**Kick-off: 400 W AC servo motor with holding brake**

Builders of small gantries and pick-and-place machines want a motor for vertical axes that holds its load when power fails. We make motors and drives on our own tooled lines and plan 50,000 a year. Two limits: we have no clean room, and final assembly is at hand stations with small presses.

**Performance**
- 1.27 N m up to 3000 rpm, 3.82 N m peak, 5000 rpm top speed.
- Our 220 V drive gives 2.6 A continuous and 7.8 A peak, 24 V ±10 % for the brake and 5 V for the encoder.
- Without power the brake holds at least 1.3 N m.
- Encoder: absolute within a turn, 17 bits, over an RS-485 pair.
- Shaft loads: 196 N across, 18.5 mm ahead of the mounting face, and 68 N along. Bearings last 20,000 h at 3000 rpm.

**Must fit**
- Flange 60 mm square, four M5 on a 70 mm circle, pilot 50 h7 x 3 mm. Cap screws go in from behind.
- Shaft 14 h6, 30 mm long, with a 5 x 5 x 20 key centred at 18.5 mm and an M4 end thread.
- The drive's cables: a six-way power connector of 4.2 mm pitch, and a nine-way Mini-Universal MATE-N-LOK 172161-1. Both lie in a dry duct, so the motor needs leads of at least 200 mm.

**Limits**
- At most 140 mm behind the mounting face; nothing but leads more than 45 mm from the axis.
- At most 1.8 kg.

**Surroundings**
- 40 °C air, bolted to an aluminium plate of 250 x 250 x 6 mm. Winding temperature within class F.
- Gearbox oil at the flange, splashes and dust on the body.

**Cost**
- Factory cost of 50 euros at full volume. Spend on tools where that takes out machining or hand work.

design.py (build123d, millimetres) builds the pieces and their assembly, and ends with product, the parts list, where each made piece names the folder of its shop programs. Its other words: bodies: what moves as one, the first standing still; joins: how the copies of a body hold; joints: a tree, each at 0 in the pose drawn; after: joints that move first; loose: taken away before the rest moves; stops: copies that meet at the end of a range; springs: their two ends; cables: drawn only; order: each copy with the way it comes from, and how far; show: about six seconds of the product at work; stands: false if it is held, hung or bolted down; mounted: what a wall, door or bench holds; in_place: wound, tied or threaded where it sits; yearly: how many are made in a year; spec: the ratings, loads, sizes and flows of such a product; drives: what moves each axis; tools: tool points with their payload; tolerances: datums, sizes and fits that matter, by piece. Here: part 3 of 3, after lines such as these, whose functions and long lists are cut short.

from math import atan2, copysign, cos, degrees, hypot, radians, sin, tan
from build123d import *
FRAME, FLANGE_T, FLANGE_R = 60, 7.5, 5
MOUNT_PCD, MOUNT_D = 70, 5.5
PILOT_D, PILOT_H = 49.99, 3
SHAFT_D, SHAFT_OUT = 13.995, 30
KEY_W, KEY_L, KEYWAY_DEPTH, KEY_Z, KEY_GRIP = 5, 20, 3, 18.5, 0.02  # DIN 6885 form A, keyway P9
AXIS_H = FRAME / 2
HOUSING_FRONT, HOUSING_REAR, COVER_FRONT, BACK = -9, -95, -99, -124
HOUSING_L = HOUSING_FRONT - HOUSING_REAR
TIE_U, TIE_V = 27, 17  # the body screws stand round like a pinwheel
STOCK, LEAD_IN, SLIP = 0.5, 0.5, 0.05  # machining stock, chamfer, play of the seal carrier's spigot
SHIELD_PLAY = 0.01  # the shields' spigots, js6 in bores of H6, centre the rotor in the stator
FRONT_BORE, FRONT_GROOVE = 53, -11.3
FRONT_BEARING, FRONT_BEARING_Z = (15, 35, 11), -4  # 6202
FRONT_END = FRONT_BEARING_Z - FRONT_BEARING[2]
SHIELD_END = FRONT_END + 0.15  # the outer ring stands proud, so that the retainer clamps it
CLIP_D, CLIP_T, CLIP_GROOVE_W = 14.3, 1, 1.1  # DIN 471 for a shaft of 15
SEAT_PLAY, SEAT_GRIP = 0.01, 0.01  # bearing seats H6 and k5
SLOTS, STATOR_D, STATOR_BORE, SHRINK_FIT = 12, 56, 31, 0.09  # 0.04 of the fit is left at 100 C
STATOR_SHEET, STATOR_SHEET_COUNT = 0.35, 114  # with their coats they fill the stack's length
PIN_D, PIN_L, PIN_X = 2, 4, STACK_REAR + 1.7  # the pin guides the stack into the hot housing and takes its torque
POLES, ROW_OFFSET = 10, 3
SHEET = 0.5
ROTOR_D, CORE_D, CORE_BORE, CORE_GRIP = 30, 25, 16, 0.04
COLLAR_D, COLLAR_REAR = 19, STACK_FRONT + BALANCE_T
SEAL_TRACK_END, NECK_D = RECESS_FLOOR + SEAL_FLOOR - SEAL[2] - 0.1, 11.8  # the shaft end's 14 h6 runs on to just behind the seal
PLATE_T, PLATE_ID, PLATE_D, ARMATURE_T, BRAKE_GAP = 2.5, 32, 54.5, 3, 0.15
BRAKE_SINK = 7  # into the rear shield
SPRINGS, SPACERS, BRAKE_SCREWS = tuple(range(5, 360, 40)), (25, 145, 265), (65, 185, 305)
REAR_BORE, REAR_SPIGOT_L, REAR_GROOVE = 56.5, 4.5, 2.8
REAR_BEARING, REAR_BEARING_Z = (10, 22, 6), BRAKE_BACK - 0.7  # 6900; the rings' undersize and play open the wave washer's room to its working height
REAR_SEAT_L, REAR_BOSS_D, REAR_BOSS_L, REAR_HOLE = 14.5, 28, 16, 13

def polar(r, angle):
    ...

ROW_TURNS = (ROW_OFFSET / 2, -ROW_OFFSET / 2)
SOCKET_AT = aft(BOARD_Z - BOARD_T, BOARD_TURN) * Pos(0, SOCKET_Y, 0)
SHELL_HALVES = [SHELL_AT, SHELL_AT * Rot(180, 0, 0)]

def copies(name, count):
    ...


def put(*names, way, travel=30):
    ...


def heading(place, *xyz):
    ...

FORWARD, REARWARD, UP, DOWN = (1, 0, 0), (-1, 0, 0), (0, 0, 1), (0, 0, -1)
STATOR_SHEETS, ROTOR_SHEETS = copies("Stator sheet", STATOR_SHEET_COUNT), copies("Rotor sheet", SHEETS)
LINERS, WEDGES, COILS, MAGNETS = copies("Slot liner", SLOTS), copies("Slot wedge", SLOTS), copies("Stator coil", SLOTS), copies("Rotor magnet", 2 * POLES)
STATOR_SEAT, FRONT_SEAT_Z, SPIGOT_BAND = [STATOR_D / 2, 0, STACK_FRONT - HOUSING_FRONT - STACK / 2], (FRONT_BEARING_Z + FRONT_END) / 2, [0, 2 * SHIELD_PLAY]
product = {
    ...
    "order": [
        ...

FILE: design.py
        {"group": "seal carrier", "steps": [put("Seal carrier-1", way=FORWARD), put("Shaft seal-1", way=REARWARD, travel=10), put("Carrier O-ring-1", way=REARWARD, travel=10)]},
        {"group": "front shield", "steps": [put("Front shield-1", way=FORWARD), put("Front O-ring-1", way=REARWARD, travel=10)]},
        {"group": "rotor", "steps": [
            put("Shaft-1", way=FORWARD),
            put("Balance ring-1", way=REARWARD, travel=95),
            *[put(sheet, way=REARWARD, travel=90 - k // 2) for k, sheet in enumerate(ROTOR_SHEETS)],
            *[put(magnet, way=(0, *polar(1, 360 / POLES * k + ROW_TURNS[k // POLES])), travel=10) for k, magnet in enumerate(MAGNETS)],
            put("Balance ring-2", way=REARWARD, travel=50),
            {"put": ["Magnet wrap-1"], "in_place": "wound"},
            put("Hub key-1", way=UP, travel=15),
            put("Brake hub-1", way=REARWARD, travel=45),
            put("Hub set screw-1", way=(0, 1, 0), travel=15),
            put("Bearing retainer-1", way=FORWARD, travel=55),
            put("Front bearing inner ring-1", "Front bearing outer ring-1", way=FORWARD, travel=50),
            put("Circlip-1", way=FORWARD, travel=40),
            put("@front shield", way=FORWARD, travel=50),
            put(*copies("Retainer screw", 3), way=REARWARD),
            put("@seal carrier", way=FORWARD, travel=40),  # over a thin sleeve, which keeps the lip off the keyway
            put(*copies("Carrier screw", 3), way=FORWARD)]},
        {"group": "brake coil", "steps": [put("Bobbin-1", way=FORWARD), {"put": ["Brake coil-1"], "in_place": "wound"}]},

        {"group": "brake", "steps": [
            put("Brake body-1", way=FORWARD),
            put("@brake coil", way=FORWARD, travel=15),
            {"put": ["Potting-1"], "in_place": "poured"},
            put(*copies("Brake spring", len(SPRINGS)), way=FORWARD, travel=20),
            put(*copies("Spacer", 3), way=FORWARD, travel=10),
            put("Armature-1", way=FORWARD, travel=15),
            put("Brake disc-1", way=FORWARD, travel=15),  # on a mandrel, which centres and clocks it until the springs hold it
            put("Fixed plate-1", way=FORWARD, travel=10),
            put(*copies("Plate screw", 3), way=FORWARD)]},
        {"group": "rear shield", "steps": [
            put("Rear shield-1", way=REARWARD),
            put("Rear O-ring-1", way=FORWARD, travel=10),
            put("Cover O-ring-1", way=REARWARD, travel=15),
            put("Shield pin-1", "Brake pin-1", way=FORWARD, travel=20),
            put("Wave washer-1", way=FORWARD, travel=25),
            put("Rear bearing inner ring-1", "Rear bearing outer ring-1", way=FORWARD, travel=25),
            put("@brake", way=FORWARD, travel=20),
            put(*copies("Brake screw", 3), way=REARWARD)]},
        {"group": "magnet holder", "steps": [put("Magnet holder-1", way=REARWARD), put("Sensor magnet-1", way=REARWARD, travel=10)]},
        {"group": "encoder board", "steps": [put("Encoder board-1", way=REARWARD), put("Board socket-1", way=REARWARD, travel=10)]},
        {"group": "power outlet", "steps": [put("Power outlet-1", way=UP), put("Power grommet-1", "Power crimp ring-1", way=DOWN, travel=15)]},
        {"group": "encoder outlet", "steps": [put("Encoder outlet-1", way=UP), put("Encoder grommet-1", "Encoder crimp ring-1", way=DOWN, travel=15)]},
        {"group": "encoder plug", "steps": [
            put("Encoder plug-1", *copies("Encoder contact", 9), way=UP),
            *[put(name, way=heading(half, 0, 0, 1), travel=15) for name, half in zip(copies("Back shell half", 2), SHELL_HALVES)],
            *[put(name, way=heading(half, 0, 0, 1), travel=15) for name, half in zip(copies("Shell screw", 2), SHELL_HALVES)]]},
        {"group": "housing", "steps": [
            put("Housing-1", way=UP),
            put("Stator pin-1", way=UP, travel=10),
            put("@stator", way=REARWARD, travel=85)]},  # the housing is heated to 170 C first
        put("@rotor", way=REARWARD),  # it stands in the nest on the shaft's bare output end, the anvil for the rear bearing
        put("@housing", way=REARWARD, travel=115),
        put(*copies("Front screw", 4), way=FORWARD),
        put("Power gasket-1", way=UP, travel=10),  # the phase cores go down through it and are soldered from the open rear end; the brake's leads are threaded up through it
        put("@rear shield", way=REARWARD, travel=45),  # with the keyway up, so that the hub meets the disc; a sleeve presses on the bearing's inner ring
        put(*copies("Rear screw", 4), way=REARWARD),
        put("Earth washer-1", way=UP, travel=10),
        put("Earth lug-1", way=UP, travel=10),
        put("Earth screw-1", way=UP, travel=15),
        put("Brake splice-2", way=UP, travel=10),
        put("Brake splice-1", way=UP, travel=10),
        put("@power outlet", way=UP, travel=15),
        put(*copies("Power outlet screw", 2), way=UP),
        put("@magnet holder", way=REARWARD, travel=20),
        put("Field screen-1", way=REARWARD, travel=15),
        put("Board carrier-1", way=REARWARD, travel=15),
        put("@encoder board", way=REARWARD, travel=15),
        put(*copies("Board screw", 3), way=REARWARD),
        put("Board plug-1", way=heading(SOCKET_AT, 0, 1, 0), travel=20),  # its lead is first threaded through gasket and cover
        put("Encoder cover-1", way=REARWARD),
        put(*copies("Cover screw", 4), way=REARWARD, travel=40),
        put("Encoder gasket-1", way=UP, travel=10),
        put("@encoder outlet", way=UP, travel=15),
        put(*copies("Encoder outlet screw", 2), way=UP),
        put("@encoder plug", way=UP),
        put("Power plug-1", *copies("Power contact", 6), way=UP),
        put("Warning label-1", way=(0, -1, 0), travel=10),
        put("Key-1", way=UP, travel=15),
        put("Shaft cap-1", way=FORWARD, travel=35),
    ],
    "show": [
        {"move": {"cap": 40}, "seconds": 0.8},
        {"move": {"brake": BRAKE_GAP}, "seconds": 0.3},
        {"move": {"shaft": 1080}, "seconds": 2.2},
        {"move": {"shaft": 810}, "seconds": 0.8},
        {"move": {"shaft": 0}, "seconds": 1.6},
        {"move": {"brake": 0}, "seconds": 0.3},
    ],
    "tolerances": {
        # the stator stays tight in the hot housing, and the rotor's stack on its shaft
        "Stator sheet": {"features": [{"at": [(STATOR_D + SHRINK_FIT) / 2, 0, STATOR_SHEET / 2], "size": [-0.03, 0.05]}]},
        "Rotor sheet": {"features": [{"at": [CORE_BORE / 2, 0, SHEET / 2], "size": "H7"}]},
        # the housing's length and the shaft's span from shoulder to shoulder set the bearings' preload
        "Housing": {"datums": [[TIE_U, -TIE_V, 0], STATOR_SEAT, [PIN_D / 2, (FRAME + STATOR_D) / 4, PIN_X - HOUSING_FRONT]],
                    "features": [{"at": STATOR_SEAT, "size": "JS6"}, {"at": [FRONT_BORE / 2, 0, -2 * LEAD_IN], "size": "H6"}, {"at": [REAR_BORE / 2, 0, 2 * LEAD_IN - HOUSING_L], "size": "H6"},
                                 {"at": [(FRAME + REAR_BORE) / 4, 0, -HOUSING_L], "place": 0.05}]},
        # shaft end 14 h6 and pilot 50 h7, which are drawn near the middle of their bands
        "Shaft": {"datums": [[(COLLAR_D + FRONT_BEARING[0]) / 4, 0, FRONT_END], [(FRONT_BEARING[0] + SEAT_GRIP) / 2, 0, FRONT_SEAT_Z]],
                  "features": [{"at": [SHAFT_D / 2, 0, KEY_Z], "size": [-0.006, 0.005]}, {"at": [(NECK_D + REAR_BEARING[0]) / 4, 0, REAR_BEARING_Z], "place": 0.05},
                               {"at": [(CLIP_D + FRONT_BEARING[0]) / 4, 0, FRONT_BEARING_Z + CLIP_GROOVE_W], "place": 0.05}]},
        # spigots js6, bearing bores H6
        "Front shield": {"features": [{"at": [PILOT_D / 2, 0, PILOT_H / 2], "size": [-0.015, 0.01]},
                                      *[{"at": [(FRONT_BORE - SHIELD_PLAY) / 2, 0, z], "size": SPIGOT_BAND} for z in (HOUSING_FRONT - LEAD_IN, SHIELD_END + 2 * LEAD_IN)],
                                      {"at": [(FRONT_BEARING[1] + SEAT_PLAY) / 2, 0, FRONT_SEAT_Z], "size": [-SEAT_PLAY, 0.006]}]},
        "Rear shield": {"features": [*[{"at": [(REAR_BORE - SHIELD_PLAY) / 2, 0, z], "size": SPIGOT_BAND} for z in (LEAD_IN, REAR_SPIGOT_L - 2 * LEAD_IN)],
                                     {"at": [(REAR_BEARING[1] + SEAT_PLAY) / 2, 0, -(BRAKE_SINK + REAR_SEAT_L) / 2], "size": [-SEAT_PLAY, 0.003]}]},
    },
    "spec": {
        "grams": 1600, "volts": 220, "watts": 400,
        "mates": [["Front shield-1", f"PCD {MOUNT_PCD}"]],
        "loads": [{"on": "Shaft-1", "newtons": 196, "way": DOWN, "at": [KEY_Z, 0, AXIS_H]}, {"on": "Shaft-1", "newtons": 68, "way": REARWARD, "at": [SHAFT_OUT, 0, AXIS_H]},
                  {"joint": "shaft", "newton_metres": 3.82}],
    },
}
